Hi, we have a client who lost both hands below the elbow, and there are more like him. He wants a pair of body-powered arms, left and right on one harness, with a claw gripper on each, to eat, cook, deal cards and carry shopping. No batteries. Someone helps him strap in each morning. After that he has no free hand, so he has to set his own wrists, and a grip must last without him straining to keep it. Plan on 20 pairs a year at a middling price. We're a small prosthetics workshop: there's no money for moulds or dies, and two people fit everything by hand.

The numbers: each claw opens to at least 70 mm and pinches with 12 N or more. Working a claw should take at most 40 mm of pull from the shoulders and 110 N. Wrists twist through 160 degrees and hold 3 N m, and bend through 45 degrees and hold 8 N m. Each arm takes a 220 N pull along its length. Together they lift a 3 kg crate, and one of them must also carry a full 1.5 litre PET bottle by its neck (26 mm neck, 33 mm ring). The elbow has to bend to 90 degrees when worn. The pair should weigh no more than 1.8 kg, and be no wider than 110 mm across the elbow so that it goes into a jacket sleeve.

His stumps are 54 mm across, taper, and end about 135 mm below the elbow. His upper arms are 67 mm across. We stock webbing 25, 30 and 38 mm wide. Expect sweat, rain and washing-up water. Cords wear out, so we need to change them with hand tools.

The designer's answer:

## What the shoulders have to pay for

A 12 N pinch on a jaw about 100 mm long needs 1.2 N m, and 70 mm of opening is about 41 degrees. That is roughly 0.9 J. The wearer may give up to 110 N over 40 mm, 4.4 J, so one shoulder movement is enough, with room for springs that stiffen and cords that rub.

The other loads are 220 N along each arm, 15 N at each claw for the crate, and a 15 N bottle.

## A claw that shuts itself

If the shoulders closed the claw, he would have to keep pulling for as long as he carried anything. So springs close it and the cable opens it. The price is that the pinch is fixed by the springs.

Two extension springs of 1.8 mm music wire pull on each jaw. At 4.6 N/mm they are stretched 10.2 mm when shut and 22.8 mm when open, which gives 47 and 105 N each. Shut, they act 16 mm from the pivot: 2 × 47 × 0.016 = 1.5 N m, or 15 N at the tips, 99 mm out. The torque peaks near 2.5 N m at about 40 degrees open.

The jaw's cord lies on a 19 mm radius drum, so it needs up to 130 N. Led straight to the shoulder, that breaks the limit. A drum big enough to halve it would be 76 mm across, in a knuckle of 42 mm. A stepped acetal sheave does it instead: 11 mm radius for the control cable and 5.5 mm for the jaw cord. The cable then needs 65 N before friction, and 33 mm opens the jaw by 50 degrees.

## Fingertips that give

Each fingertip hinges 20 degrees inward, held on its outer stop by springs of about 30 N. One spring, acting 6.8 mm from the pivot, gives the fixed tip 0.2 N m. Two give the moving tip 0.4 N m, so it stands 8 N end-on at 50 mm. Polyurethane strips 3 mm thick form the pads and run back into the throat, where a cord joins them. A large object draws them taut and curls the tips round it.

## Two wrist motions, held in two ways

Twist is held by friction, so he can turn a claw by pushing it against a table; a lock would need another button. Three disc springs press a rubber washer with 620 N. At a mean radius of 10.1 mm, and assuming friction of 0.5 on the rubber side and 0.1 on the steel side, that holds about 3.8 N m. A keyed washer meets a pin 90 degrees each way.

Bend needs 8 N m. Friction on both faces of the tongue, at 13 mm mean radius and a coefficient of 0.2, would take 1,500 N of clamping on nylon ears. So two 4 mm steel pins at 13.5 mm radius drop into holes at 0, 25 and 50 degrees. Each carries 8 / (2 × 0.0135) = 296 N, a mean of 10 MPa in the 7.2 mm nylon ear. A 19 mm button draws them out. On the right arm an elastic then pulls the claw in, so to bend it he only has to press; to straighten it he pushes it against something.

The control cable passes through the hollow stem and a slot in the bend pivot. It crosses on the bend axis, so bending hardly moves the jaw.

## Carrying the bottle past the fingertip

A hook on the hinged fingertip would load its small pivot. Instead the right claw's body has a nose that reaches into the back of the fingertip, and the hook screws to that. Its two 27 mm notches take the neck, and 34 mm seats, 2 mm deep, hold the ring. The bottle hangs 153 mm from the wrist centre, which is 2.3 N m at worst, below both wrist limits.

## Elbow, socket and cuff

Strap hinges at the elbow would be light, but they wouldn't stop the forearm from twisting on a short stump. Rigid side hinges do. Each is an M4 screw clamping a steel sleeve to a nut in the cuff's ear, with a flanged polymer bush on the sleeve. Half of 220 N on an 8 × 5.5 mm bush is 2.5 MPa. Over the screw heads the elbow is 96 mm wide.

The socket is a 2.5 mm cup with a 60 mm bore, which leaves 3 mm all round for sleeve and sock. Inside the sock it ends 136 mm below the elbow, 1 mm past the stump; its taper has yet to be checked against his. Four slits let a 38 mm strap draw it in, and its front is cut back for the bent arm. The strap's buckle starts 40.5 mm from the elbow axis. At 90 degrees a 67 mm upper arm reaches 33.5 mm, so 7 mm are left; they touch at about 100.

The cuff has a 73 mm bore and a 3 mm foam pad. A stainless plate under its pointed tab takes the shoulder strap's pull.

## From the back ring to the claw

Each control strap runs from a ring between the shoulder blades to a hanger on a 1.6 mm braided polyethylene cord. The cord enters a bell-mouthed anchor on the cuff, then a 5 mm lined housing that bows behind the elbow. The cuff has lightening windows only on the other side, because this side carries the pull.

## Made twenty pairs at a time

Twenty-two designs are sintered in PA12: frames, covers, sockets and claws. Moulds for 20 to 40 of each a year would never pay, and the hollow claw bodies would be slow to mill. Sintering asks for 0.3 mm of play a side where printed parts move, and reamed holes where pins and bushes sit. The hook is built on edge so that its load runs along the layers.

The wrist and fingertip pins, hinge nuts and hinge sleeves are turned in stainless 303. The strap plate, hanger and stop washer are cut from 304 sheet. The wrist core is aluminium 6061, turned, milled and anodised; its base is acetal. Buckles, rings, bushes, disc springs, dowels, screws and inserts are bought.

## Putting it together, and new cords

The claw's cross pins are pressed into its front half, and the back half slides onto them. The jaw goes in folded 43 degrees past shut, where its springs are slack. The cords are knotted in the open half before it is closed. Base, washers and nut follow on the stem, then socket and wrist go into the forearm frame, covers and panel go on, and the hinges join it to the cuff.

For new cords only screws come out: the jaw cord's screw, both fingertip pins, the lock screw, four claw screws, and two for the hook. No press fit is opened.

## Check against the brief

- Opening 70 mm: met, 2 × 99 × sin 25° = 84 mm at the tips.
- Pinch 12 N: met while the cord is slack, 15 N shut and more when open, held by the springs alone. A pull of (1.5 - 12 × 0.099) / 0.038 = 8 N left in the cord undoes that, so what the harness leaves in it, also while the other claw opens, has to be measured.
- Pull 40 mm and 110 N: to be tested. It takes 33 mm plus stretch, and 65 N plus friction; I estimate 95 N at the strap. Both control straps meet in one back ring, so the test must also show that opening one claw doesn't tug the other open.
- Twist 160 degrees: met, 180. Holding 3 N m: to be tested, as it rests on assumed friction, and falls as the rubber sets or a pull along the arm unloads it.
- Bend 45 degrees: met, 50. Holding 8 N m: to be tested, because the pins may tilt in the nylon.
- 220 N along the arm: to be tested. Hinges and wrist have margin (110 N on 6 × 3 mm of each nylon ear is 6 MPa of about 45, and the wrist's springs press with 620 N), but seams and buckles need a proof load, and the jaw's springs will let a handle slip out well before 220 N. You ask the 220 N of the arm, not of the grip, so the proof load hangs on the claw's body. The load at which a handle slips must be measured too: it has to lie above the crate's 15 N, and he must be told to carry less than it.
- Crate and bottle: wrist moments are within the limits, at most 2.3 N m against 3 and 8; to be tested with the real things. The hook is short, and a bottle with a 45 degree shoulder only just clears the fingertips.
- Elbow 90 degrees worn: met, clear to about 100. Beyond that the buckle presses the upper arm.
- Width 110 mm: missed. The hinges are 96 mm across, but the cable housing bows up to 100 mm behind the straight elbow, too far for a jacket sleeve. It must be held close over one hinge instead, which makes the elbow 96 + 5 = 101 mm wide and leaves 9 mm for whatever holds it; the length it needs there over the whole bend has to be worked out, and the result tried in the jacket sleeve itself.
- Mass 1.8 kg: missed. I estimate 2.0 kg, the price of rigid hinges, two-way wrists and steel hardware. It must lose 0.2 kg: the covers go first, so the screws through them need seats in the frames, and how far the frames can be thinned has to be worked out, at some cost in looks and stiffness.
- Setting the wrists alone: to be tested. Only the right arm has the elastic rigged; the left, and the right when it is straightened, must be pushed against something while the button is pressed.
- Cords changed with hand tools: met, with hex keys, a screwdriver and a splicing needle.
- Sweat and water: most metal is stainless. The socket drains only into the forearm, whose wrist end is closed and needs a drain hole. The music-wire springs rely on zinc flake, so that is to be tested.
- Price: not costed. Parts and hours for 20 pairs have to be added up, and you must say what middling is.
- Webbing: met, the straps are 25, 30 and 38 mm wide.
- Eating, cooking and cards: not shown. He has to try them, and how hot the fingertips get at a pan has to be measured, as PA12 melts near 180 °C.

The model that follows doesn't yet have the housing's path over the hinge, the lighter build or the forearm's drain hole. The first two hold up its release, as the sleeve and the weight are limits you set. So does the slip load until it is measured, because a dropped load can hurt someone.

design.py (build123d, millimetres) builds the pieces and their assembly, and ends with product, the parts list, where each made piece names the folder of its shop programs. Its other words: bodies: what moves as one, the first standing still; joins: how the copies of a body hold; joints: a tree, each at 0 in the pose drawn; stops: copies that meet at the end of a range; couples: gears, screws, belts and cables; followers: pushed along until they touch; springs: their two ends; cables: drawn only; order: each copy with the way it comes from, and how far; show: about six seconds of the product at work; stands: false if it is held, hung or bolted down; slings: cloth or cord fast to two bodies; bends: pressed aside as the other moves; limbs: a latch, tab or flap that bends as part of its piece; carries: the load of its use; yearly: how many are made in a year; spec: the ratings, loads, sizes and flows of such a product; drives: what moves each axis; tools: tool points with their payload. Part 1 of 3:

FILE: design.py
"""An arm's frame: origin on the elbow axis, X toward the wrist, Z to the front.
A claw's frame: origin at the wrist centre, X toward the tips, Y toward the moving jaw, Z to the front."""
import functools
import math

from build123d import *


PLAY = 0.3  # between printed pieces that move
PRESSED = {4: 3.96, 5: 4.95, 7: 6.93, 10: 9.92}  # reamed holes that grip a pin or bush in plastics, at about 1% of strain
PRESSED_IN_METAL = 3.98  # for 4 mm pins
SLIP = 0.05  # play of a pin in a reamed hole that it slides into
SEAM = 0.2  # round a cover in its recess
COVER, BOND, FRAME = 1.6, 0.1, 2  # cover, gap under it, wall of the frame
CLEAR = {3: 3.4, 4: 4.5}  # holes for M3 and M4
CSK = {3: 6.72, 4: 8.96}  # heads of ISO 10642
FAR = 120

# Cuff. Rows: x, half width, height in front, depth behind
CUFF_ROWS = ((-185, 39, 39, 39), (-153, 40, 40.5, 40), (-121, 41, 41, 41), (-89, 41, 41, 41), (-57, 40.5, 40, 40), (-25, 39, 38.5, 38.5))
CUFF_TOP, CUFF_TOP_SLOPE, CUFF_RIM = -168, 0.2, 7
CUFF_ARCH = ((-38, 13), (-62, 17), (-83, 27), (-104, 45))
CUFF_HEEL, CUFF_HEEL_LEAN = ((-26, -13), (-50, -22), (-60, -45)), 0.2  # it runs out of the ear's edge without a corner
CUFF_BORE, CUFF_SLIT = 73, 20
CUFF_WAIST, CUFF_WAIST_X = 69, (-100, -60, -36, -25)  # below the pad the bore narrows, so that the wall is thick where the ears leave it
CUFF_COVER_END, CUFF_COVER_BACK, CUFF_SEAM = -50, -25, 1.6
CUFF_WINDOWS = ((45, -135, 40, 16), (90, -115, 76, 22))  # under the cover on the buckle's side: angle from the front, x, length, width
LAND_ANGLE, LAND_R, LAND_W, LAND_X = 32, 41.5, 19, (-157, -60)  # two flats on the back
PAD_T, PAD_X, PAD_W, PAD_WRAP = 3, -127, 44, 310
TAB = ((-140, 0), (-155, 13), (-164, 13), (-164, -13), (-155, -13))
TAB_SEAT, TAB_T, LOOP_RELIEF = 41.5, 5, 38.4
TAB_SCREWS = ((-158, 6), (-158, -6))
PLATE_T, PLATE_BAR, PLATE_SLOT, PLATE_RIM = 1.5, 6, 2.5, 3  # the steel plate under the tab, round whose bar the tab strap is sewn
CUFF_STRAP_X, CUFF_STRAP_W = -84, 30
BUCKLE_SCREWS = 40  # of the cuff strap's buckle
BRIDGE_D, BRIDGE_Y, BRIDGE_POST = 6, 5, (6, 8, 8.5)  # the bar that the cuff strap is sewn round, and its two posts

# Cable anchor, on the land that has no buckle: x as on the cuff, z above the land
ANCHOR_X, ANCHOR_W, ANCHOR_SEAT, ANCHOR_SCREWS = (-157, -109), 15, 4.5, (-115, -151)
BARREL_X, BARREL_D, CABLE_HEIGHT = (-145, -124), 12, 12.5
BELL_R, BELL_BORE, BELL_RIM = 9, 2.8, 1.5  # the mouth lets the cord leave toward any side, up to square to the arm
FERRULE_D, FERRULE_L, HOUSING_D, LINER_D, CABLE_D = 6, 8, 5, 2.6, 1.6  # braided polyethylene cord in a housing with a PTFE liner

# Hanger, from its eye. It hangs free between cord and control strap
HANGER_T, HANGER_EYE, HANGER_EYE_EDGE, HANGER_BAR, HANGER_BAR_W = 2, 3.5, 0.5, 14, 4
HANGER_GAP = 30  # of cord outside the anchor with the claw shut, so that only the fingertips end the closing

# Elbow
ELBOW_RANGE, ELBOW_WORN = 120, 100  # from stop to stop; and as far as a 67 mm upper arm stays clear of the socket's buckle
EAR_R, EAR_L, EAR_IN, EAR_T, EAR_OUT, EAR_PLAY = 13, 36, 34.5, 4, 43, 0.25
ELBOW_BUSH = (8, 10, 5.5, 15, 1)  # flanged plain bearing: bore, outside, length, flange, its thickness
HINGE_FLANGE_D, HINGE_FLANGE_T = 12, 1.5
HINGE_NUT_D, HINGE_HEX, HINGE_HEX_T, HINGE_HEX_SUNK = 6, 11, 1.8, 1  # a hexagon pocket keeps the nut from turning
HINGE_NUT_FACE = EAR_IN + HINGE_HEX_SUNK - HINGE_HEX_T
HINGE_NUT_HOLE = HINGE_NUT_D + 0.05
BUSH_SEAT = EAR_IN + EAR_T + EAR_PLAY + ELBOW_BUSH[4]

# Forearm
WRIST_X = 257
FOREARM_ROWS = ((-32, 42.5, 40, 40), (4, 43.5, 42, 41), (40, 44, 43, 42), (76, 44, 42, 42), (112, 41, 38, 39), (148, 36.5, 33, 35), (184, 32.5, 29.5, 31), (220, 29, 26.5, 28), (256, 27, 24.5, 26))
FOREARM_FULLNESS = 2.3
FOREARM_SCOOP = ((0, 14), (26, 15), (50, 20), (66, 29), (76, 50))
FOREARM_HEEL = ((-24, -20), (4, -21), (28, -28), (46, -50))
FOREARM_END, WRIST_HOLLOW = WRIST_X - 12, 28.3
POINT_TILT = 40  # the pointed black field is laid out as seen from this far round the side
POINT_EDGE = ((136, -27), (112, -7.5), (95, 6), (78, 17.5), (55, 27.5), (20, 35))
COVER_BACK_EDGE, SPINE_W = ((24, -5), (42, -20), (62, -50)), 14
FOREARM_SEAM = 1.2
PANEL_X, PANEL_W, PANEL_R = 134, 30, 10
WINDOW_X, WINDOW_W = (152, 204), 18  # under the panel; a blade reaches the slots of the wrist's nut through it
CLIP_LEDGES, CLIP_T, CLIP_W, CLIP_BARB = (21, 17), 1.2, 8, 0.8
SOCKET_SCREWS = ((105, 41.5), (129, 38.6))  # x, and y of the head
SOCKET_GRIP, SOCKET_INSERT_DEPTH = 7.5, 7.2  # over 2 mm of wall stay between each insert's hole and the limb
BUCKLE_ROOM = (90, 40)  # the frame is thinned from inside where the socket's buckle runs under its rim: end, width
STUD_X, STUD_ANGLE, STUD_FACE, STUD_GRIP, STUD_D, STUD_NECK, STUD_H, STUD_FLANGE = 180, 130, 33.7, 1.8, 9, 6, 5, 1
FRAME_WINDOWS = ((52, 165, 56, 13), (140, 112, 84, 18))  # under the covers: angle from the front, x, length, width
RETAINER_AT, RETAINER_SLOPE = (110, 0, -37), 28

# Socket, its strap and sleeve
SOCKET_R = 32.5
SOCKET_WALL, SOCKET_X = 2.5, (14, 66, 140)  # rim, end of the straight and end of the cup
SOCKET_CURVE = ((90, 29.5), (120, 22))
SOCKET_TRIM, SOCKET_TRIM_ANGLE, SOCKET_TRIM_R = 3, 33, 20  # the front is cut away for a 67 mm upper arm at full bend: height at the rim, slope, corner
SOCKET_DROP = 3  # its axis lies so far behind the forearm's, which lets the buckle pass under the frame's rim
SOCKET_SLITS, SLIT_END, SLIT_W = (50, 130, 230, 310), 86, 4  # let the strap draw the socket in: angles from the front
VENT_X, VENT_W = (97, 122), 5  # in line with the slits: the front, where the stump's end presses, stays closed
SOCKET_EDGE_R, SOCKET_CORNER_R = 0.9, 3  # on the rim, the slits and the vents
SOCKET_BOSS, SOCKET_WEB = (5.5, 20), 3  # radius and length of the inserts' bosses; web between them
SOCKET_STRAP_X, SLEEVE_X = 63, (-20, 66)  # the strap sits alike on both arms, its buckle partly under the frame's rim
SOCK_TOP, SOCK_T = -32, 1.5
GLIDE_W, GLIDE_T, GLIDE_BAR, GLIDE_Z = 27, 4, 4, 36.2
STRAP_LAYER, STRAP_DIP, STRAP_SEWN, STRAP_TAIL = 1.75, (14.5, 2.3), 60, 55  # layer to layer; angle and radius of the dip under the buckle; angles of the two ends

# Wrist, from its centre
ROLL_RANGE, BEND_STEP, BEND_RANGE = 90, 25, 50
COLLAR_R, COLLAR_RIM, COLLAR_PRONG, COLLAR_SCREW_X, COLLAR_SEAT = 27.5, -5, 5, -3, 26.8
TONGUE_R, TONGUE_T, TONGUE_STEP, TONGUE_ROOT = 19, 16, -13, -22
NECK_D, NECK_END, JOURNAL_D, JOURNAL_END = 26, -28, 14, -50.1
KEY_FLATS, KEY_END = 10.5, -46.4  # two flats on the journal's end drive the stop washer
STEM_D, STEM_PITCH, STEM_RELIEF, STEM_END, STEM_BORE = 10, 0.75, (8.8, 1.6), -63, 5.2  # M10 x 0.75
FAN_SLOT, FAN_FLOOR = 5, 0.5  # lets the cable swing with the claw
FRICTION_T, FRICTION_SQUEEZE = 2, 0.3
# Three disc springs in series, each pressed from 1.35 to 1 high, load the friction washer with 620 N: the roll holds about 3.8 N m, and 3.3 after 0.2 of set or wear
DISC_SPRING, DISC_SPRINGS = (20, 10.2, 0.8, 1), 3  # DIN 2093 B 20: outside, bore, thickness, fitted height
STEM_NUT = (18, 7.6, 3, 13.5)  # slotted lock nut GUK: outside, height, width of the slots, circle of their floors
BASE_D, BASE_L = 38, 18
BASE_FACE = NECK_END - FRICTION_T + FRICTION_SQUEEZE
BASE_BACK, BASE_MIDDLE = BASE_FACE - BASE_L, BASE_FACE - BASE_L / 2
BASE_SCREWS = ((0, 24.2), (90, 28.6), (180, 26.8), (270, 28.6))  # angle from the front, radius of the head
ROLL_PIN_R, ROLL_PIN_ANGLE, ROLL_PIN_DEPTH, STOP_WASHER_T = 15, 45, 13, 3
PIVOT_D, LOCK_R, LOCK_TRAVEL, LOCK_BAR_T, INDEX_D, INDEX_DEPTH, BEND_PIN_R = 10, 13.5, 4.5, 5, 4.1, 4, 14.5
DISC_R, DISC_IN, DISC_OUT = 21, TONGUE_T / 2 + PLAY, 15.5
BUTTON_D, BUTTON_TOP, BUTTON_RING = 19, 22.5, (14, 0.8)  # a low ring stands round the button: radius, height
BUTTON_WELL, BUTTON_SPRING_TOP = 10.3, 21
SPIGOT_D, SPIGOT_Z = 6, (17, 20.8)
PIN_SLOT_W, PIN_SLOT_Z, PIN_SLOT_R = 2.4, (-1.8, 6.3), 5  # the cord's slot is rounded from mouth to mouth, for a bend of 50 degrees at each
PIN_FLATS, PIN_END, LOCK_BAR_W, LOCK_BAR_HUB = 7, 0.3 - DISC_OUT - LOCK_BAR_T, 11, 18  # two flats in the lock bar keep the slot in line
LOCK_WASHER = (4.3, 12, 1)  # ISO 7093

# Claw body. Corners: x, y, radius
BODY_EDGE = ((13, -16, 7), (101, -21, 0), (102, -1, 0), (62.5, 11, 12), (62.5, 30, 10), (82, 39, 0), (76, 62, 0), (54, 61.5, 0), (13, 31.5, 16))
BODY_FACE = ((24, -11, 4), (101, -16.5, 0), (102, -6, 0), (57, 7.5, 16), (57, 33.5, 14), (80, 44, 0), (76, 55, 0), (60, 50.5, 0), (26, 25, 6))
BODY_ROOM = ((16, -13.5, 4), (70, -16.5, 3), (70, 5, 3), (59.5, 9, 6), (59.5, 32, 0), (70, 45, 0), (58, 60.5, 0), (16, 30, 12))
BODY_RECESS = ((31, -4, 4), (55, -10, 4), (55, 41, 4), (31, 23, 4))
BODY_SIDE, BODY_TOP, ROOM_TOP, RECESS_TOP = 17, 23, 15, 20.5
KNUCKLE, KNUCKLE_R = (76, 57), 21
FINGER_PIVOT = (101, -12)
CLAW_SCREWS = ((33, -11), (24.5, 7), (38, 40.5), (80, -8))
CORD_WINDOW = (54, 28, 12)  # middle, length, width
FAIRLEAD_AT, FAIRLEAD_ANGLE, FAIRLEAD = (62, 19), 25, (12, 8, 5, 4, 2.5, 3.5)  # flange, waist, bore; waist, inner and outer flange lengths
FAIRLEAD_LIP = 1  # both its mouths are countersunk
JAW_PIN_L, SHEAVE_PIN_L, PIN_SPARE = 40, 36, 0.5  # each seat is so much deeper than its pin needs

# Moving jaw: origin at the knuckle, x toward the fingertip's pivot
JAW_L, JAW_SHUT, JAW_RANGE, HUB_R, JAW_HALF = 63.5, -16, 50, 20, 13.7
JAW_BUSH = (5, 7, 5, 11, 1)  # flanged plain bearing
JAW_BUSH_PLAY = SLIP  # pressing closes their bores, so both bushes are reamed in line after pressing
JAW_FOLD = 43  # without its fingertip the jaw folds so far past shut; its springs are then slack, and the claw is closed up or opened
DRUM_R, DRUM_ARC, DRUM_GROOVE, CORD_TUNNEL = 19, (55, 235), 2.6, 3  # wide enough for the cord's splice
JAW_HOLLOW = (35.5, 29, 21, 9)  # toward the strip: middle, length, width, y of its floor
# The jaw cord ends in a locked eye splice round a steel sleeve, which bears in the jaw's back and in a lug under it:
# 4 MPa at the 126 N of full opening, 12 MPa at the 400 N of a hard shrug against the stop
CORD_SCREW_X, CORD_SCREW_SEAT = 42, 13.2
CORD_SLEEVE, CORD_INSERT_L = (3.2, 5, 10), 4  # bore, outside, length
CORD_LUG, EYE_POCKET = (6, 14), (10, 2.6)  # reach from the screw toward the hub, width; width, height
JAW_STOP, JAW_SPRING_PIN = (25, 12.5), (289, 16)  # angle in the claw when shut, radius
JAW_WEB, JAW_PIN_HUB = 5, (4, 14)  # between the springs; radius and length of the hub round their pin
SPRING_POST, SPRING_Z = (21, 19), 8.7
POST_D, POST_L, POST_GROOVE, POST_BOSS = 5, 34, (4, 2.2), 10.2  # a groove for each spring's hook; z of the bosses
SHEAVE_AT, SHEAVE_SMALL, SHEAVE_LARGE, SHEAVE_HALF, GROOVE_W = (42, 6), 5.5, 11, 5.5, 2
SHEAVE_GROOVES = ((SHEAVE_SMALL, 2, GROOVE_W), (SHEAVE_LARGE, -2.5, 3.4))  # radius, z, width: the small drum lies in front
SHEAVE_EYES, EYE_ANGLE = ((6.5, 0), (10.3, 0)), -150  # with the claw shut; each cord keeps 130 degrees of wrap or more, which is spare stroke
PULL_PER_DEGREE = math.radians(DRUM_R * SHEAVE_LARGE / SHEAVE_SMALL)
PULL = JAW_RANGE * PULL_PER_DEGREE

# Fingertips: origin at their pivot, x and y as on the finger that carries them
TIP_R, TIP_PIN, TIP_RANGE = 10, 4, 20
TIP_PIN_FIT, TIP_PIN_THREAD, TIP_PIN_RELIEF = TIP_PIN - 0.1, (3, 0.5, 4), (2.3, 1)  # it screws from the back into an insert in the front ear: M3, pitch, length
TIP_PIN_SLOT, TIP_PIN_LEAD = (1, 1.2), 0.4  # for a screwdriver; its chamfers
TIP_WEB, TIP_HUB, TIP_SPRING_R = 80, 4, 6.8
TIP_SPRING_SEAT, TIP_SPRING_COVER = 6, 11.2  # from the pivot to the springs' seat in the fingertip, and to the outside of the wall over them
FIXED_SPRINGS, MOVING_SPRINGS = (0,), (-3.9, 3.9)  # z of each. They hold the tips on their outer stops with 0.2 and 0.4 N m: the moving one stands over 8 N end-on
JAW_WALL_END = -6  # on the jaw that wall ends here, so that the folded jaw clears the fixed finger
TIP_SPRINGS = len(FIXED_SPRINGS + MOVING_SPRINGS)
FIXED_TONGUE, FIXED_EAR, FIXED_STOP_ANGLE = 15, BODY_TOP, 0
MOVING_TONGUE, MOVING_EAR, MOVING_STOP_ANGLE = 9, 15.5, 5
FIXED_BACK, MOVING_BACK = ((1.3, -9.5), (44, -3.5)), ((8.8, 4.3), (27.5, -34))

# Springs: wire, outside, active coils, free length, fitted length
JAW_SPRING = (1.8, 12, 22, 60)  # music wire, plain hooks; 47 N shut and 105 N open: 55% of its strength in the hooks, 29% in the coils
TIP_SPRING = (1, 5.5, 11, 21.5, 18)  # about 30 N as fitted, 55 N with the tip curled
LOCK_SPRING = (1.1, 14.5, 2.25, 18.5, BUTTON_SPRING_TOP - BUTTON_WELL)  # 18 N locked, 29 N pressed: it drives the lock home under the claw's weight and the elastic's pull

# Bands. Steps: straight length, then a bend's angle, centre-line radius and skew
# A grip lays them flat on the fingers (9% of strain), which carry it; drawn taut they bear 50 N: under 1 MPa, and 0.2 MPa in their bonds
STRIP_T, STRIP_W, STRIP_GIVE = 3, 20, 20
STRIP_EYE, STRIP_EYE_AT, STRIP_CORD = 3, 5, 2  # for the braided cord that joins their ends in the throat
STRIP_SCREW, STRIP_SCREW_L, STRIP_PILOT = (38.5, 0.3), 9.5, 1.8  # in the fixed fingertip's back: place, depth of the head
STRIP_SLOT = (7.7, 4.4, 2.4)  # that screw's end stands in this slot of the fixed strip, so that the bond isn't its only hold: place, length, width
FIXED_STRIP_START, MOVING_STRIP_START = (44.9, 1.8, 155), (25.6, -43.7, 156)  # x, y, heading
FIXED_STRIP = ((13, -46, 7.5, 0), (3, 85, 17.5, 0), (15, -72, 16.5, 0), (7, 0, 0, 0))
MOVING_STRIP = ((19, -20, 13.5, 0), (14, 52, 25.5, 0), (15, 34, 27.5, 0), (7, 0, 0, 0))
WEB_T, WIDE_WEB, NARROW_WEB = 1.5, 38, 25
BAR_LOOP, RING_LOOP, HANGER_LOOP = 2.9, 6.25, 3
STRAP_SPLAY, STRAP_ROOT, TAB_STRAP_L, TAB_STRAP_LAP = 22, (-175, 6), 40, 32
BUCKLE_BARS = 14
PULL_RING = (20, 1.6)  # bore, wire
BACK_RING = (70, 6)
PULL_RING_AT = (43, -33.3)

# Bottle hook, on the back of the right fixed finger. Its notches take the 26 mm neck of a PET bottle (PCO 1881), its seats the 33 mm ring
HOOK_NOSE = ((2, 11), (20, 11), (34, 8))  # of the claw's body, in the fingertip's back, carries the hook: length along it, half width
HOOK_FOOT, HOOK_SCREWS = (8, 6), ((15, 5.5), (15, -5.5))  # start, thickness
HOOK_ROOT, HOOK_ANGLE, HOOK_T, HOOK_L, HOOK_W, HOOK_STEM, HOOK_NOTCH, HOOK_NOTCH_AT = 30, 73, 7, 50, 50, 9, 27, 32  # level when the arm hangs, at the middle lock
HOOK_RING_SEAT = (34, 2)

LEFT_POSE = ((153, 0, 357), 29, 2, 4, 11, 4)
RIGHT_POSE = ((-97, 190, 558), 33, -30, 20, 19, 12)
LEFT_JAW_OPEN = 8
BACK_RING_AT, BACK_RING_FACING = (145, 115, 655), (0.4, 0.7, 0.6)  # between the shoulder blades

UP, DOWN = (Align.CENTER, Align.CENTER, Align.MIN), (Align.CENTER, Align.CENTER, Align.MAX)
CUT = Mode.SUBTRACT


def polar(angle, r, about=(0, 0)):
    return about[0] + r * math.cos(math.radians(angle)), about[1] + r * math.sin(math.radians(angle))


def facing(point, normal):
    return Plane(origin=point, z_dir=normal).location


def bore(d, depth):
    """A hole at each current location, from its origin toward -z."""
    Cylinder(d / 2, depth, align=DOWN, mode=CUT)


def countersink(size, depth):
    """Seat and hole for an ISO 10642 screw whose head lies flush with each current location."""
    Cone(CLEAR[size] / 2, CSK[size] / 2, (CSK[size] - CLEAR[size]) / 2, align=DOWN, mode=CUT)
    Cylinder(CSK[size] / 2, 3, align=UP, mode=CUT)
    bore(CLEAR[size], depth)


def block(xs, ys, zs, mode=Mode.ADD):
    with Locations((sum(xs) / 2, sum(ys) / 2, sum(zs) / 2)):
        Box(abs(xs[1] - xs[0]), abs(ys[1] - ys[0]), abs(zs[1] - zs[0]), mode=mode)


def outline(corners):
    """A polygon; a corner with a third number is rounded to that radius."""
    with BuildSketch() as sketch:
        with BuildLine():
            Polyline(*[c[:2] for c in corners], close=True)
        make_face()
        for x, y, *r in corners:
            if r and r[0]:
                fillet(sketch.vertices().sort_by_distance((x, y, 0))[0], r[0])
    return sketch.sketch


def raise_sketch(sketch, z0, z1, mode=Mode.ADD):
    extrude(sketch.moved(Pos(0, 0, z0)), amount=z1 - z0, dir=(0, 0, 1), mode=mode)


def turned(profile):
    """A solid of revolution about Z from (radius, z) corners."""
    with BuildPart() as part:
        revolve(Plane.XZ * outline(profile), Axis.Z)
    return part.part


@functools.cache
def skin(rows, fullness, wall=0.0):
    """The smooth body through the rows, less the wall all round."""
    sections = []
    for x, half, front, back in rows:
        points = []
        for k in range(24):
            s, c = math.sin(k * math.pi / 12), -math.cos(k * math.pi / 12)
            swell = (abs(s) ** fullness + abs(c) ** fullness) ** (-1 / fullness)
            points.append(Vector(x, (half - wall) * s * swell, ((front + back) / 2 - wall) * c * swell + (front - back) / 2))
        sections.append(Wire([Edge.make_spline(points, periodic=True, parameters=list(range(25)))]))
    return Solid.make_loft(sections)


def windows(slots, sides=(1, -1)):
    """Lightening slots through the sides of a frame."""
    for side in sides:
        for angle, x, length, width in slots:
            with BuildSketch(Plane.XY.rotated((-side * angle, 0, 0)).offset(15), mode=Mode.PRIVATE) as slot:
                with Locations((x, 0)):
                    SlotOverall(length, width)
            extrude(slot.sketch, amount=FAR, mode=CUT)


def mirrored(part, plane=Plane.XZ):
    with BuildPart() as other:
        add(part)
        mirror(about=plane, mode=Mode.REPLACE)
    return other.part


# ---- Cuff

def cuff_skin(wall=0.0):
    return skin(CUFF_ROWS, 2, wall)


def cuff_top(z, below=0):
    return CUFF_TOP + below - CUFF_TOP_SLOPE * z, z


def land(side):
    """The flat on the cuff's back, on the +Y or -Y side of the slit; z points outward."""
    return Rot(180 + side * LAND_ANGLE, 0, 0) * Pos(0, 0, LAND_R)


def cuff_profile():
    with BuildSketch(Plane.XZ) as sketch:
        with BuildLine():
            ThreePointArc((0, EAR_R), (EAR_R, 0), (0, -EAR_R))
            Line((0, -EAR_R), CUFF_HEEL[0])
            Spline(*CUFF_HEEL, tangents=((-1, 0), (-CUFF_HEEL_LEAN, -1)))
            Polyline(CUFF_HEEL[-1], cuff_top(CUFF_HEEL[-1][1]), cuff_top(CUFF_ARCH[-1][1]), CUFF_ARCH[-1])
            Spline(*CUFF_ARCH)
            Line(CUFF_ARCH[0], (0, EAR_R))
        make_face()
    return sketch.sketch


def cuff_bore_profile():
    wide, narrow = CUFF_BORE / 2, CUFF_WAIST / 2
    return outline([(-2 * FAR, 0), (-2 * FAR, wide), *zip(CUFF_WAIST_X, (wide, narrow, narrow, wide)), (FAR, wide), (FAR, 0)])


def cuff_cover_field(grow):
    back, end = CUFF_COVER_BACK - grow, CUFF_COVER_END + grow
    return Plane.XZ * outline([cuff_top(50, CUFF_RIM - grow), cuff_top(back, CUFF_RIM - grow), (end - 20, back, 20), (end, -8, 10), (end, 50)])


def tab_outline():
    return outline([(*corner, 1.5) for corner in TAB])


def tab_seat(grow):
    (tip, _), (shoulder, half) = TAB[:2]
    return outline([(tip + grow * 1.4, 0), (shoulder, half + grow), (CUFF_TOP - 20, half + grow), (CUFF_TOP - 20, -half - grow), (shoulder, -half - grow)])


TAB_SCREW_PLACES = [facing((x, y, CUFF_BORE / 2), (0, 0, -1)) for x, y in TAB_SCREWS]
ANCHOR_PLACES = [land(-1) * Pos(x, 0, 0) for x in ANCHOR_SCREWS]
BUCKLE_PLACES = [land(1) * Pos(CUFF_STRAP_X + s * BUCKLE_SCREWS / 2, 0, 0) for s in (1, -1)]
ANCHOR_FERRULE = facing((BARREL_X[1], 0, CABLE_HEIGHT), (1, 0, 0))
CUFF_INSERT_PLACES = ANCHOR_PLACES + BUCKLE_PLACES
BRIDGE_PLACE = land(-1) * Pos(CUFF_STRAP_X, BRIDGE_Y, 0)
BRIDGE_LOOP = (BRIDGE_D + WEB_T) / 2 + 0.05


def hinge_places(y):
    return [facing((0, s * y, 0), (0, s, 0)) for s in (1, -1)]


def make_cuff_frame():
    with BuildPart() as recess:
        extrude(cuff_cover_field(SEAM), amount=FAR, both=True)
        add(cuff_skin(COVER + BOND), mode=CUT)
        raise_sketch(tab_seat(0), 0, FAR, CUT)
    with BuildPart() as frame:
        add(cuff_skin())
        extrude(cuff_profile(), amount=FAR, both=True, mode=Mode.INTERSECT)
        add(recess.part, mode=CUT)
        block((-2 * FAR, TAB[2][0]), (-FAR, FAR), (LOOP_RELIEF, FAR), CUT)
        raise_sketch(tab_outline(), 0, TAB_SEAT)
        with Locations(*[land(s) * Pos(sum(LAND_X) / 2, 0, 0) for s in (1, -1)]):
            Box(LAND_X[1] - LAND_X[0], LAND_W, 5, align=DOWN)
        span = CUFF_STRAP_W + 1
        with Locations(BRIDGE_PLACE):
            Box(span, 2 * BRIDGE_POST[1], 1.5, mode=CUT)  # room to thread the strap
            with GridLocations(span + BRIDGE_POST[0], 1, 2, 1):
                Box(*BRIDGE_POST, align=UP)
        with Locations(BRIDGE_PLACE * Pos(0, 0, BRIDGE_LOOP + WEB_T / 2) * Rot(0, 90, 0)):
            Cylinder(BRIDGE_D / 2, span)
        revolve(cuff_bore_profile(), Axis.X, mode=CUT)
        block((-2 * FAR, 0), (-CUFF_SLIT / 2, CUFF_SLIT / 2), (-FAR, 0), CUT)  # lets the strap draw the cuff in
        for s in (1, -1):
            block((-EAR_L, 0), (s * (EAR_IN + EAR_T), s * FAR), (-FAR, FAR), CUT)
            with BuildSketch(Plane.XZ.offset(-s * EAR_IN)):
                Circle(EAR_R)
                Rectangle(EAR_L, 2 * EAR_R, align=(Align.MAX, Align.CENTER))
            extrude(amount=EAR_T, dir=(0, s, 0))
        with BuildSketch(*hinge_places(EAR_IN + HINGE_HEX_SUNK)):
            RegularPolygon((HINGE_HEX + PLAY) / 2, 6, major_radius=False)
        extrude(amount=-HINGE_HEX_T, mode=CUT)
        with Locations(*hinge_places(EAR_IN + EAR_T)):
            bore(HINGE_NUT_HOLE, EAR_T)
        windows(CUFF_WINDOWS, sides=(1,))  # the other side carries the cable anchor's pull, and stays whole
        with Locations(*TAB_SCREW_PLACES):
            countersink(3, 6)
        with Locations(*CUFF_INSERT_PLACES):
            bore(4, 7)  # M3 inserts
    return frame.part


@functools.cache
def make_cuff_cover_a():
    with BuildPart() as cover:
        add(cuff_skin())
        extrude(cuff_cover_field(0), amount=FAR, both=True, mode=Mode.INTERSECT)
        extrude(cuff_profile(), amount=FAR, both=True, mode=Mode.INTERSECT)
        add(cuff_skin(COVER), mode=CUT)
        split(bisect_by=Plane.XZ.offset(-CUFF_SEAM / 2), keep=Keep.BOTTOM)
        raise_sketch(tab_seat(SEAM), 0, FAR, CUT)
    return cover.part


def make_cuff_cover_b():
    return mirrored(make_cuff_cover_a())


def make_tab():
    with BuildPart() as tab:
        raise_sketch(tab_outline(), 0, TAB_T)
        chamfer(tab.edges().group_by(Axis.Z)[-1], 1.2)
        with Locations(*TAB_SCREWS):
            Cylinder(2, 4.2, align=UP, mode=CUT)  # M3 inserts
    return tab.part


def strap_root(side):
    """The middle of the tab strap's turn round the plate's bar; x runs up the strap, splayed toward the neck."""
    return Pos(STRAP_ROOT[0], -side * STRAP_ROOT[1]) * Rot(0, 0, 180 + side * STRAP_SPLAY)


def strap_plate_blank():
    """As it lies on the left cuff; it is turned over for the right one."""
    root, edge, half = strap_root(1), -2, (WIDE_WEB + 1.5) / 2
    front, back, side = edge + PLATE_BAR, edge - PLATE_SLOT - PLATE_RIM, half + PLATE_RIM
    frame = [(*tuple((root * Pos(x, y)).position)[:2], r) for x, y, r in ((back, -side, 5), (front, -side, 3), (front, side, 3), (back, side, 5))]
    with BuildSketch() as blank:
        add(outline([(*TAB[0], 1.5), (*TAB[1], 1.5), (*TAB[2], 3), *frame, (TAB[4][0] - 4, TAB[4][1], 3), (*TAB[4], 1.5)]))
        with Locations(root * Pos(edge - PLATE_SLOT / 2, 0)):
            RectangleRounded(PLATE_SLOT, 2 * half, 0.7, mode=CUT)
        with Locations(*TAB_SCREWS):
            Circle(CLEAR[3] / 2, mode=CUT)
    return blank.sketch


def make_strap_plate():
    with BuildPart() as plate:
        extrude(strap_plate_blank(), amount=PLATE_T, dir=(0, 0, 1))
    return plate.part


def make_cable_anchor():
    (mouth, end), throat, rim = BARREL_X, BELL_BORE / 2, BELL_BORE / 2 + BELL_R + BELL_RIM
    with BuildPart() as anchor:
        with BuildSketch():
            with Locations((sum(ANCHOR_X) / 2, 0)):
                RectangleRounded(ANCHOR_X[1] - ANCHOR_X[0], ANCHOR_W, 4)
        extrude(amount=ANCHOR_SEAT)
        block((mouth + BELL_RIM, end), (-BARREL_D / 2 + 1, BARREL_D / 2 - 1), (0, CABLE_HEIGHT))
        axis = Axis((0, 0, CABLE_HEIGHT), (1, 0, 0))
        with BuildSketch(Plane.XY.offset(CABLE_HEIGHT)):
            add(outline([(mouth, 0), (end, 0), (end, BARREL_D / 2), (mouth + BELL_R + 2, BARREL_D / 2), (mouth + 3, rim), (mouth, rim, 1.2)]))
        revolve(axis=axis)
        with BuildSketch(Plane.XY.offset(CABLE_HEIGHT)):
            with BuildLine():
                Polyline((mouth, throat + BELL_R), (mouth, 0), (end, 0), (end, throat), (mouth + BELL_R, throat))
                RadiusArc((mouth + BELL_R, throat), (mouth, throat + BELL_R), BELL_R)
            make_face()
        revolve(axis=axis, mode=CUT)
        with Locations(ANCHOR_FERRULE):
            bore(FERRULE_D + PLAY, FERRULE_L)
        with Locations(*[(x, 0, ANCHOR_SEAT) for x in ANCHOR_SCREWS]):
            countersink(3, ANCHOR_SEAT)
    return anchor.part


def hanger_blank():
    """The cord is spliced through its eye, and the control strap sewn round its bar."""
    half, slot, front = NARROW_WEB / 2 + 1, HANGER_BAR - HANGER_BAR_W, HANGER_BAR + HANGER_BAR_W / 2
    with BuildSketch() as blank:
        add(outline([(-7, 0, 5), (slot - 4, -half - 3.5, 4), (front, -half - 3.5, 3), (front, half + 3.5, 3), (slot - 4, half + 3.5, 4)]))
        with Locations((slot, 0)):
            RectangleRounded(HANGER_BAR_W, 2 * half, 1, mode=CUT)
    return blank.sketch


def make_hanger():
    with BuildPart() as hanger:
        extrude(hanger_blank(), amount=HANGER_T, dir=(0, 0, 1))
        Hole(HANGER_EYE / 2)
        chamfer(hanger.edges(Select.LAST).filter_by(GeomType.CIRCLE), HANGER_EYE_EDGE)
    return hanger.part


# ---- Elbow

HINGE_NUT_L = EAR_IN + EAR_T - 0.1 - HINGE_NUT_FACE
HINGE_SLEEVE_D, HINGE_SLEEVE_L = ELBOW_BUSH[0] - 0.05, ELBOW_BUSH[2] + 2 * EAR_PLAY


def make_hinge_nut():
    with BuildPart() as nut:
        with BuildSketch():
            RegularPolygon(HINGE_HEX / 2, 6, major_radius=False)
        extrude(amount=HINGE_HEX_T)
        Cylinder(HINGE_NUT_D / 2, HINGE_NUT_L, align=UP)
        chamfer(nut.edges().group_by(Axis.Z)[-1], 0.3)
        Hole(2)  # M4
    return nut.part


def make_hinge_sleeve():
    with BuildPart() as sleeve:
        Cylinder(HINGE_FLANGE_D / 2, HINGE_FLANGE_T, align=UP)
        Cylinder(HINGE_SLEEVE_D / 2, HINGE_SLEEVE_L, align=DOWN)
        chamfer(sleeve.edges().group_by(Axis.Z)[0], 0.3)
        Hole(2.1)
    return sleeve.part


# ---- Forearm

def forearm_skin(wall=0.0):
    return skin(FOREARM_ROWS, FOREARM_FULLNESS, wall)


def forearm_profile():
    top, heel = FOREARM_SCOOP[0][1], FOREARM_HEEL[0]
    with BuildSketch(Plane.XZ) as sketch:
        with BuildLine():
            Spline(*FOREARM_SCOOP)
            Polyline(FOREARM_SCOOP[-1], (FOREARM_END, 50), (FOREARM_END, -50), FOREARM_HEEL[-1])
            Spline(*FOREARM_HEEL)
            Polyline(heel, (heel[0], -EAR_R + 2), (-top, 0))
            RadiusArc((-top, 0), (0, top), top)
        make_face()
    return sketch.sketch


def forearm_cover_field(grow):
    """The room that the +Y cover and its half of the panel lie in."""
    with BuildPart() as field:
        with BuildSketch(Plane.XZ):
            with BuildLine():
                back = [(x - grow, z) for x, z in COVER_BACK_EDGE]
                Spline(*back)
                Polyline(back[-1], (WRIST_X, -50), (WRIST_X, 50), (back[0][0], 50), back[0])
            make_face()
        extrude(amount=FAR, dir=(0, 1, 0))
        with BuildSketch(Plane.XY.rotated((-POINT_TILT, 0, 0))):
            with BuildLine():
                edge = [(x - grow, t - grow) for x, t in POINT_EDGE]
                Spline(*edge)
                Polyline(edge[-1], (edge[-1][0], -50), (edge[0][0], -50), edge[0])
            make_face()
        extrude(amount=FAR, mode=CUT)
        block((0, 2 * WRIST_X), (-1, SPINE_W / 2 - grow), (-FAR, 0), CUT)
    return field.part


def panel_field(grow):
    half, start = PANEL_W / 2 + grow, PANEL_X - grow
    return outline([(start, -half, PANEL_R), (WRIST_X, -half), (WRIST_X, half), (start, half, PANEL_R)])


def wrist_hollow():
    with Locations((WRIST_X, 0, 0)):
        Cylinder(WRIST_HOLLOW, FAR, mode=CUT)


SOCKET_SCREW_PLACES = [facing((x, s * y, 0), (0, s, 0)) for s in (1, -1) for x, y in SOCKET_SCREWS]
SOCKET_INSERT_PLACES = [p * Pos(0, 0, -SOCKET_GRIP) for p in SOCKET_SCREW_PLACES]
BASE_SCREW_PLACES = [Pos(WRIST_X + BASE_MIDDLE, 0, 0) * Rot(-angle, 0, 0) * Pos(0, 0, r) for angle, r in BASE_SCREWS]
RETAINER_WAY = Vector(math.cos(math.radians(RETAINER_SLOPE)), 0, math.sin(math.radians(RETAINER_SLOPE)))


def stud_place(side):
    """A screw of each cover; on the inner side it also holds the stud for the cord's ring."""
    return Pos(STUD_X, 0, 0) * Rot(-side * STUD_ANGLE, 0, 0) * Pos(0, 0, STUD_FACE)


COVER_INSERT_PLACES = [stud_place(side) * Pos(0, 0, -STUD_GRIP) for side in (1, -1)]


def make_forearm_frame():
    seat = WRIST_X + BASE_BACK
    with BuildPart() as room:
        add(forearm_skin(COVER + BOND + FRAME))
        split(bisect_by=Plane.YZ.offset(seat - 3), keep=Keep.BOTTOM)
        for s in (1, -1):
            block((-FAR, 25), (s * EAR_IN, s * FAR), (-FAR, FAR), CUT)
        with Locations(*SOCKET_INSERT_PLACES):
            Cylinder(6.5, 12, align=UP, mode=CUT)
        with Locations(*[p * Pos(0, 0, -6.5) for p in COVER_INSERT_PLACES]):
            Cylinder(5, 12, align=UP, mode=CUT)
        for x, z, way in zip(WINDOW_X, CLIP_LEDGES, (-1, 1)):
            block((x, x + 3 * way), (-CLIP_W / 2 - 2, CLIP_W / 2 + 2), (z, FAR), CUT)
    with BuildPart() as buckle_room:
        with BuildSketch():
            RectangleRounded(*BUCKLE_ROOM, 5, align=(Align.MIN, Align.CENTER))
        extrude(amount=FAR)
        add(forearm_skin(FRAME), mode=Mode.INTERSECT)
    with BuildPart() as recess:
        add(forearm_cover_field(SEAM))
        mirror(about=Plane.XZ)
        add(forearm_skin(COVER + BOND), mode=CUT)
    with BuildPart() as frame:
        add(forearm_skin())
        extrude(forearm_profile(), amount=FAR, both=True, mode=Mode.INTERSECT)
        add(room.part, mode=CUT)
        add(buckle_room.part, mode=CUT)
        add(recess.part, mode=CUT)
        # The cuff's ears swing in this pocket; its two walls are the elbow's stops
        with BuildSketch(Plane.XZ):
            Circle(EAR_R + PLAY)
            bent = 180 - ELBOW_RANGE
            Polygon((0, 0), (0, -EAR_R), (-50, -EAR_R), (-50, 50), polar(bent, 50, polar(bent - 90, EAR_R)), polar(bent - 90, EAR_R), align=None)
        extrude(amount=BUSH_SEAT, both=True, mode=CUT)
        with Locations(*hinge_places(EAR_OUT)):
            Cylinder(HINGE_FLANGE_D / 2 + 1, 3, align=UP, mode=CUT)
            bore(PRESSED[ELBOW_BUSH[1]], 5)
        wrist_hollow()
        with Locations(facing((seat, 0, 0), (1, 0, 0))):
            Cylinder((BASE_D + PLAY) / 2, FAR, align=UP, mode=CUT)
            bore(BASE_D - 3, 4)
        block(WINDOW_X, (-WINDOW_W / 2, WINDOW_W / 2), (0, FAR), CUT)
        with Locations(facing(RETAINER_AT, -RETAINER_WAY) * Pos(0, 0, 20)):
            Cylinder(5.5, 24, align=DOWN)
            bore(HOUSING_D + 0.6, 42)
        with Locations(*COVER_INSERT_PLACES):
            Cylinder(4, 3, align=UP, mode=CUT)
            bore(5, 9)  # M4 inserts
        windows(FRAME_WINDOWS)
        with Locations(*SOCKET_SCREW_PLACES, *BASE_SCREW_PLACES):
            countersink(4, 11)
    return frame.part


@functools.cache
def make_forearm_cover_a():
    with BuildPart() as cover:
        add(forearm_skin())
        add(forearm_cover_field(0), mode=Mode.INTERSECT)
        add(forearm_skin(COVER), mode=CUT)
        split(bisect_by=Plane.XZ.offset(-FOREARM_SEAM / 2), keep=Keep.BOTTOM)
        split(bisect_by=Plane.YZ.offset(FOREARM_END), keep=Keep.BOTTOM)
        raise_sketch(panel_field(SEAM), 0, FAR, CUT)
        wrist_hollow()
        with Locations(stud_place(1)):
            Cylinder(STUD_D / 2 + SEAM, 3, align=UP, mode=CUT)
            bore(CLEAR[4], 5)
        with Locations(*SOCKET_SCREW_PLACES[:2], BASE_SCREW_PLACES[1]):
            countersink(4, 5)
    return cover.part


def make_forearm_cover_b():
    return mirrored(make_forearm_cover_a())


def make_panel():
    """Its barbs have a ramp both ways, so that it can be prised off at the wrist."""
    with BuildPart() as clips:
        for x, z, way in zip(WINDOW_X, CLIP_LEDGES, (-1, 1)):
            face, back = x - way * 0.1, x - way * (0.1 + CLIP_T)
            clip = outline([(face, 40), (face, z), (x + way * CLIP_BARB, z - 0.7), (x + way * CLIP_BARB, z - 1.1), (face, z - 3), (back, z - 3), (back, 40)])
            extrude(Plane.XZ * clip, amount=CLIP_W / 2, both=True)
        add(forearm_skin(COVER / 2), mode=Mode.INTERSECT)
    with BuildPart() as panel:
        add(forearm_skin())
        raise_sketch(panel_field(0), 0, FAR, Mode.INTERSECT)
        wrist_hollow()
        split(bisect_by=Plane.YZ.offset(FOREARM_END), keep=Keep.BOTTOM)
        add(forearm_skin(COVER), mode=CUT)
        add(clips.part)
    return panel.part


def socket_profile(wall):
    rim, waist, end = SOCKET_X
    r = SOCKET_R - wall
    with BuildSketch() as sketch:
        with BuildLine():
            Polyline((end - wall, 0), (rim - 1, 0), (rim - 1, r), (waist, r))
            Spline((waist, r), *[(x, y - wall) for x, y in SOCKET_CURVE], (end - wall, 0), tangents=((1, 0), (0, -1)))
        make_face()
    return sketch.sketch


def make_socket():
    """Round its own axis."""
    inserts, (boss_r, boss_l) = [Pos(0, 0, SOCKET_DROP) * p for p in SOCKET_INSERT_PLACES], SOCKET_BOSS
    with BuildPart() as bosses:
        with Locations(*inserts):
            Cylinder(boss_r, boss_l, align=DOWN)
        (near, _), (far, head) = SOCKET_SCREWS
        reach = head - SOCKET_GRIP - 2
        block((near, far), (-reach, reach), (SOCKET_DROP - SOCKET_WEB / 2, SOCKET_DROP + SOCKET_WEB / 2))
        revolve(socket_profile(SOCKET_WALL / 2), Axis.X, mode=CUT)
    with BuildPart() as socket:
        revolve(socket_profile(0), Axis.X)
        revolve(socket_profile(SOCKET_WALL), Axis.X, mode=CUT)
        heel = (SOCKET_X[0], SOCKET_TRIM)
        trim = outline([(SOCKET_X[0], -FAR), (*heel, SOCKET_TRIM_R), polar(SOCKET_TRIM_ANGLE, FAR, heel), (0, FAR), (0, -FAR)])
        extrude(Plane.XZ * trim, amount=FAR, both=True, mode=CUT)
        for (start, end), width in (((0, SLIT_END), SLIT_W), (VENT_X, VENT_W)):
            for angle in SOCKET_SLITS:
                with BuildSketch(Plane.XY.rotated((angle, 0, 0))):
                    with Locations(((start + end) / 2, 0)):
                        SlotOverall(end - start, width)
                extrude(amount=FAR, mode=CUT)
        corners = socket.edges().filter_by(GeomType.LINE).filter_by(lambda edge: edge.length < 2 * SOCKET_WALL and edge.center().X < SOCKET_X[1] - 1)
        fillet(corners, SOCKET_CORNER_R)
        rims = socket.faces().filter_by(lambda face: face.area < SLIT_END * SOCKET_WALL)  # the narrow faces across the wall
        wall_edges = socket.faces().filter_by(lambda face: face not in rims).edges()
        fillet(rims.edges().filter_by(lambda edge: edge in wall_edges), SOCKET_EDGE_R)
        add(bosses.part)
        with Locations(*inserts):
            bore(5, SOCKET_INSERT_DEPTH)  # M4 inserts
    return socket.part


def make_socket_liner():
    """A knitted stump sock. It lines the sleeve and the whole cup, and shows above the sleeve."""
    def inside(wall):
        r = SOCKET_R - WEB_T - wall
        with BuildSketch() as sketch:
            add(socket_profile(wall))
            Rectangle(2 * FAR, r, align=Align.MIN, mode=Mode.INTERSECT)
            with Locations((SOCK_TOP, 0)):
                Rectangle(SOCKET_X[0] - SOCK_TOP, r, align=Align.MIN)
        return sketch.sketch

    with BuildPart() as liner:
        with BuildSketch():
            add(inside(SOCKET_WALL + SLIP))
            add(inside(SOCKET_WALL + SLIP + SOCK_T), mode=CUT)
        revolve(axis=Axis.X)
    return liner.part


def make_cord_stud():
    with BuildPart() as stud:
        Cylinder(STUD_NECK / 2, STUD_H, align=UP)
        with Locations((0, 0, 0), (0, 0, STUD_H - STUD_FLANGE)):
            Cylinder(STUD_D / 2, STUD_FLANGE, align=UP)
        Hole(2.1)
    return stud.part


# ---- Wrist

INDEX_ANGLES = [side * 90 + k * BEND_STEP for side in (1, -1) for k in (-1, 0, 1)]
LOCK_PINS = [polar(side * 90 + BEND_STEP, LOCK_R) for side in (1, -1)]  # in the claw: square to the forearm at the middle lock
COLLAR_SCREW_PLACES = [facing((COLLAR_SCREW_X, s * COLLAR_SEAT, 0), (0, s, 0)) for s in (1, -1)]
JOURNAL_FIT = JOURNAL_D - 0.08
STACK_FACE = BASE_BACK - STOP_WASHER_T
NUT_FACE = STACK_FACE - DISC_SPRINGS * DISC_SPRING[3]
BEND_PIN_DEPTH, COLLAR_THREAD_DEPTH = 4, 10.5


def make_wrist_core():
    relief_d, relief_w = STEM_RELIEF
    with BuildPart() as core:
        with BuildSketch():
            with BuildLine():
                Polyline((TONGUE_R, 0), (STEM_END, 0), (STEM_END, STEM_D / 2 - 0.8), (STEM_END + 0.8, STEM_D / 2), (JOURNAL_END - relief_w, STEM_D / 2),
                         (JOURNAL_END - relief_w, relief_d / 2), (JOURNAL_END, relief_d / 2), (JOURNAL_END, JOURNAL_FIT / 2 - 0.3), (JOURNAL_END + 0.3, JOURNAL_FIT / 2),
                         (NECK_END, JOURNAL_FIT / 2), (NECK_END, NECK_D / 2), (TONGUE_STEP, NECK_D / 2), (TONGUE_STEP, TONGUE_R), (0, TONGUE_R))
                RadiusArc((0, TONGUE_R), (TONGUE_R, 0), TONGUE_R)
            make_face()
        revolve(axis=Axis.X)
        for s in (1, -1):
            block((TONGUE_ROOT, FAR), (-FAR, FAR), (s * TONGUE_T / 2, s * FAR), CUT)
            block((-FAR, KEY_END), (-FAR, FAR), (s * KEY_FLATS / 2, s * FAR), CUT)
        block((FAN_FLOOR, FAR), (-FAR, FAR), (-FAN_SLOT / 2, FAN_SLOT / 2), CUT)
        with Locations(facing((STEM_END, 0, 0), (-1, 0, 0))):
            bore(STEM_BORE, -STEM_END)
            bore(FERRULE_D + 0.1, FERRULE_L)
        Hole(PIVOT_D / 2)
        for angle in INDEX_ANGLES:
            x, y = polar(angle, LOCK_R)
            with Locations(facing((x, y, -TONGUE_T / 2), (0, 0, -1))):
                bore(INDEX_D, TONGUE_T / 2 if x > FAN_FLOOR else INDEX_DEPTH)
        with Locations((-BEND_PIN_R, 0, TONGUE_T / 2)):
            bore(PRESSED_IN_METAL, BEND_PIN_DEPTH)
        with Locations(*[p * Pos(0, 0, TONGUE_R - COLLAR_SEAT) for p in COLLAR_SCREW_PLACES]):
            bore(3, COLLAR_THREAD_DEPTH)  # M3
    return core.part

def make_collar():
    with BuildPart() as collar:
        Sphere(COLLAR_R, rotation=(0, 90, 0))
        split(bisect_by=Plane.YZ.offset(COLLAR_PRONG), keep=Keep.BOTTOM)
        for s in (1, -1):
            block((COLLAR_RIM, FAR), (-FAR, FAR), (s * (TONGUE_T / 2 - 0.5), s * FAR), CUT)
            with Locations(facing((0, 0, s * TONGUE_T / 2), (0, 0, -s))):
                bore(2 * (DISC_R + PLAY), FAR)
        with Locations(facing((TONGUE_STEP, 0, 0), (1, 0, 0))):
            Cylinder(TONGUE_R + PLAY / 2, FAR, align=UP, mode=CUT)
            bore(NECK_D + PLAY, FAR)
        with Locations(*COLLAR_SCREW_PLACES):
            Cylinder(3.2, 3, align=UP, mode=CUT)
            bore(CLEAR[3], 10)
    return collar.part


BASE_THREAD_PLACES = [Rot(0, 0, a) * facing((BASE_D / 2, 0, BASE_L / 2), (1, 0, 0)) for a, _ in BASE_SCREWS]
BASE_PIN_PLACE = facing((*polar(ROLL_PIN_ANGLE, ROLL_PIN_R), 0), (0, 0, -1))


def make_wrist_base():
    """Along Z from its back; X is the forearm's back."""
    with BuildPart() as base:
        Cylinder(BASE_D / 2, BASE_L, align=UP)
        chamfer(base.edges().filter_by(GeomType.CIRCLE), 0.5)
        Hole(JOURNAL_D / 2)
        with Locations(*BASE_THREAD_PLACES):
            bore(4, BASE_D / 2)  # M4
        with Locations(BASE_PIN_PLACE):
            bore(PRESSED[4], ROLL_PIN_DEPTH)
    return base.part


def friction_washer_blank():
    with BuildSketch() as blank:
        Circle(NECK_D / 2)
        Circle(JOURNAL_D / 2 + 0.25, mode=CUT)
    return blank.sketch


def make_friction_washer():
    with BuildPart() as washer:
        extrude(friction_washer_blank(), amount=FRICTION_T)
    return washer.part


def stop_washer_blank():
    """Keyed on the journal's flats; the two edges of its wide half meet the pin in the base."""
    with BuildSketch() as hole:
        Circle(JOURNAL_D / 2 + 0.1)
        Rectangle(KEY_FLATS + PLAY, FAR, mode=Mode.INTERSECT)
    with BuildSketch() as blank:
        Circle(ROLL_PIN_R + 2)
        split(bisect_by=Plane.YZ.rotated((0, 0, ROLL_PIN_ANGLE)).offset(-2), keep=Keep.BOTTOM)
        Circle(ROLL_PIN_R - 3)
        add(hole.sketch, mode=CUT)
    return blank.sketch


def make_stop_washer():
    with BuildPart() as washer:
        extrude(stop_washer_blank(), amount=STOP_WASHER_T)
    return washer.part


PIVOT_FIT, PIVOT_HOLE, PIN_THREAD_DEPTH = PIVOT_D - 0.05, PIVOT_D + 0.05, 8.5


def make_wrist_pin():
    """It carries the claw while it slides, so it and both lock pins go in with a film of PTFE grease."""
    with BuildPart() as guide:  # the control cord crosses here, locked or pressed
        Box(2 * PIN_SLOT_R + 0.2, FAR, FAR)
        with BuildSketch(Plane.YZ):
            with Locations((0, sum(PIN_SLOT_Z) / 2)):
                SlotOverall(PIN_SLOT_Z[1] - PIN_SLOT_Z[0], PIN_SLOT_W, rotation=90)
        extrude(amount=PIVOT_D, both=True, mode=CUT)
        fillet([edge for face in guide.faces().filter_by(Axis.X) for edge in face.inner_wires()[0].edges()], PIN_SLOT_R)
    with BuildPart() as pin:
        with Locations((0, 0, PIN_END)):
            Cylinder(PIVOT_FIT / 2, SPIGOT_Z[0] - PIN_END, align=UP)
            Cylinder(SPIGOT_D / 2, SPIGOT_Z[1] - PIN_END, align=UP)
        ends = pin.edges().filter_by(GeomType.CIRCLE).group_by(Axis.Z)
        chamfer(ends[0] + ends[-1], 0.5)
        for s in (1, -1):
            block((s * PIN_FLATS / 2, s * FAR), (-FAR, FAR), (-FAR, -DISC_OUT), CUT)
        with Locations(facing((0, 0, PIN_END), (0, 0, -1))):
            bore(4, PIN_THREAD_DEPTH)  # M4
        add(guide.part, mode=Mode.INTERSECT)
    return pin.part


def make_button():
    rim = BUTTON_WELL + LOCK_TRAVEL
    with BuildPart() as button:
        with Locations((0, 0, rim)):
            Cylinder(BUTTON_D / 2, BUTTON_TOP - rim, align=UP)
        fillet(button.edges().group_by(Axis.Z)[-1], 2)
        with Locations((0, 0, BUTTON_SPRING_TOP)):
            bore(LOCK_SPRING[1] + 1.4, FAR)
            Cylinder(PIVOT_D / 2, BUTTON_SPRING_TOP - SPIGOT_Z[0], align=DOWN)
        with Locations((0, 0, SPIGOT_Z[1] + 0.2)):
            bore(SPIGOT_D + PLAY, FAR)
    return button.part


def lock_bar_blank():
    with BuildSketch() as hole:
        Circle(PIVOT_D / 2 + 0.1)
        Rectangle(PIN_FLATS + 0.2, FAR, mode=Mode.INTERSECT)
    with BuildSketch() as blank:
        SlotCenterToCenter(2 * LOCK_R, LOCK_BAR_W, rotation=90)
        Circle(LOCK_BAR_HUB / 2)
        add(hole.sketch, mode=CUT)
    return blank.sketch


def make_lock_bar():
    with BuildPart() as bar:
        extrude(lock_bar_blank(), amount=LOCK_BAR_T)
        with Locations((0, LOCK_R), (0, -LOCK_R)):
            Hole(PRESSED_IN_METAL / 2)
    return bar.part


# ---- Claw

FIXED_JOINT = Pos(*FINGER_PIVOT) * Rot(0, 0, FIXED_STOP_ANGLE)
MOVING_JOINT = Pos(JAW_L, 0) * Rot(0, 0, MOVING_STOP_ANGLE) * Rot(180, 0, 0)
FAIRLEAD_PLACE = Pos(*FAIRLEAD_AT) * Rot(0, 0, FAIRLEAD_ANGLE) * Rot(0, 90, 0)
JAW_STOP_AT = polar(*JAW_STOP, KNUCKLE)
JAW_SPRING_PIN_AT = polar(JAW_SPRING_PIN[0] - JAW_SHUT, JAW_SPRING_PIN[1])
BACK_WAY = Vector(FIXED_BACK[1]) - Vector(FIXED_BACK[0])
HOOK_SEAT = Plane(FIXED_BACK[0], x_dir=BACK_WAY, z_dir=(BACK_WAY.Y, -BACK_WAY.X, 0)).location  # the fixed fingertip's back, from its pivot
STRIP_SCREW_PLACE = HOOK_SEAT * Pos(STRIP_SCREW[0], 0, -STRIP_SCREW[1])
CROSS_PINS = (  # place, diameter, length, z of the seat's mouth
    (KNUCKLE, JAW_BUSH[0], JAW_PIN_L, ROOM_TOP), (JAW_STOP_AT, 4, JAW_PIN_L, ROOM_TOP),
    (SHEAVE_AT, 4, SHEAVE_PIN_L, SHEAVE_HALF + PLAY), (SPRING_POST, POST_D, POST_L, POST_BOSS))


def sector(start, end, inner, outer):
    with BuildSketch() as sketch:
        Polygon((0, 0), *[polar(start + (end - start) * k / 4, 2 * outer) for k in range(5)], align=None)
        Circle(outer, mode=Mode.INTERSECT)
        Circle(inner, mode=CUT)
    return sketch.sketch


def arc_slot(start, end, r, width):
    with BuildSketch() as sketch:
        SlotArc(Edge.make_three_point_arc(*[polar(a, r) for a in (start, (start + end) / 2, end)]), width)
    return sketch.sketch


def tip_spring_feet(joint, springs):
    """Where a fingertip's springs stand in the finger; z runs along them."""
    return [joint * Pos(TIP_SPRING_SEAT - TIP_SPRING[4], TIP_SPRING_R, z) * Rot(0, 90, 0) for z in springs]


def tip_spring_pockets(joint, springs):
    with Locations(*tip_spring_feet(joint, springs)):
        Cylinder(TIP_SPRING[1] / 2 + 0.4, TIP_SPRING[4], align=UP, mode=CUT)


def fingertip_seat(joint, tongue, springs):
    """Cuts a finger's end to a tongue, with the notch whose walls stop the fingertip."""
    with BuildSketch() as ear:
        SlotCenterPoint((FAR / 4, 0), (0, 0), 2 * (TIP_R + PLAY))
    for s in (1, -1):
        extrude(joint * Pos(0, 0, s * tongue) * ear.sketch, amount=FAR, dir=(joint * Pos(0, 0, s)).position - joint.position, mode=CUT)
    extrude(joint * sector(0, TIP_WEB + TIP_RANGE, TIP_HUB, 2 * TIP_R), amount=FAR, both=True, mode=CUT)
    tip_spring_pockets(joint, springs)
    with Locations(joint):
        Cylinder((TIP_PIN_FIT + PLAY) / 2, FAR, mode=CUT)


@functools.cache
def claw_half():
    """What the front and the back half share; it lies above the parting plane z = 0."""
    with BuildPart() as half:
        raise_sketch(outline(BODY_EDGE), 0, BODY_SIDE)
        loft([Pos(0, 0, BODY_SIDE) * outline(BODY_EDGE), Pos(0, 0, BODY_TOP) * outline(BODY_FACE)], ruled=True)
        with Locations(KNUCKLE):
            add(turned([(0, ROOM_TOP), (KNUCKLE_R, ROOM_TOP), (KNUCKLE_R, BODY_TOP, 1.2), (0, BODY_TOP)]))
        with Locations(FINGER_PIVOT):
            Cylinder(TIP_R, FIXED_TONGUE, align=UP)
        raise_sketch(outline(BODY_ROOM), 0, ROOM_TOP, CUT)
        raise_sketch(outline(BODY_RECESS), ROOM_TOP, RECESS_TOP, CUT)
        with BuildSketch(mode=Mode.PRIVATE) as swept:
            with Locations(KNUCKLE):
                Circle(HUB_R + 0.5)
            for opened in (-JAW_FOLD, 0, JAW_RANGE):
                pin = Vector(polar(JAW_SPRING_PIN[0] + opened, JAW_SPRING_PIN[1], KNUCKLE))
                SlotCenterPoint((pin * 0.75 + Vector(SPRING_POST) * 0.25), pin, JAW_SPRING[1] + 1.5)
        raise_sketch(swept.sketch, 0, ROOM_TOP, CUT)
        with Locations(*CLAW_SCREWS):
            Cylinder(4, ROOM_TOP, align=UP)
        with Locations((*SHEAVE_AT, RECESS_TOP)):  # the sheave runs against this boss
            Cylinder(4, RECESS_TOP - SHEAVE_HALF - PLAY, align=DOWN)
        with Locations((*SPRING_POST, ROOM_TOP)):
            Cylinder(POST_D / 2 + 3, ROOM_TOP - POST_BOSS, align=DOWN)
        add(turned([(0, DISC_IN), (DISC_R, DISC_IN), (DISC_R, DISC_OUT, 2.5), (0, DISC_OUT)]))
        # Room for the tongue, and for the collar's prong at full bend
        Cylinder(TONGUE_R + 0.6, DISC_IN, align=UP, mode=CUT)
        raise_sketch(sector(-120, -26, TONGUE_R, COLLAR_R + 2), 0, DISC_IN, CUT)
        Hole(PIVOT_HOLE / 2)
        fingertip_seat(FIXED_JOINT, FIXED_TONGUE, FIXED_SPRINGS)
        with BuildSketch(Plane.XZ.offset(12)):
            with Locations((CORD_WINDOW[0], 0)):
                SlotOverall(*CORD_WINDOW[1:])
        extrude(amount=20, mode=CUT)
        flange, waist, _, length, inner, outer = FAIRLEAD
        with Locations(FAIRLEAD_PLACE):
            Cylinder(waist / 2 + 0.05, 2 * length, mode=CUT)
        for way, reach in ((1, outer), (-1, inner)):
            with Locations(FAIRLEAD_PLACE * Pos(0, 0, way * (length / 2 - 0.6 + reach))):
                Cylinder(flange / 2 + PLAY, 2 * reach, mode=CUT)
        with Locations(KNUCKLE):
            Hole(1.25)  # to push the pin out
    return half.part


def pin_seat(d, front):
    """The cross pins are pressed into the front half, and the back half slides onto them.

    For new cords only screws come out: the cord screw with its sleeve, both tip pins (the jaw then folds, and its springs go slack),
    the lock screw, the hook's two and the claw's four. The back half then lifts off.
    """
    return PRESSED[d] if front else d + SLIP


def pin_seats(front):
    for at, d, length, _ in CROSS_PINS:
        floor = length / 2 + PIN_SPARE
        with Locations((*at, floor)):
            bore(pin_seat(d, front), floor)
            if at is KNUCKLE:
                Cone(pin_seat(d, front) / 2, 1, 0.9, align=UP, mode=CUT)  # the drill's point


@functools.cache
def make_left_claw_front():
    with BuildPart() as half:
        add(claw_half())
        pin_seats(True)
        ring, high = BUTTON_RING
        add(turned([(0, DISC_OUT), (ring, DISC_OUT), (ring - high, DISC_OUT + high), (0, DISC_OUT + high)]))
        with Locations((0, 0, BUTTON_WELL)):
            Cylinder(BUTTON_D / 2 + PLAY, FAR, align=UP, mode=CUT)
        raise_sketch(arc_slot(181, 179 + BEND_RANGE, BEND_PIN_R, 4.5), DISC_IN, DISC_IN + 4.3, CUT)  # the bend's stops
        with Locations(*CLAW_SCREWS):
            Cylinder(2, 7, align=UP, mode=CUT)  # M3 inserts
    return half.part
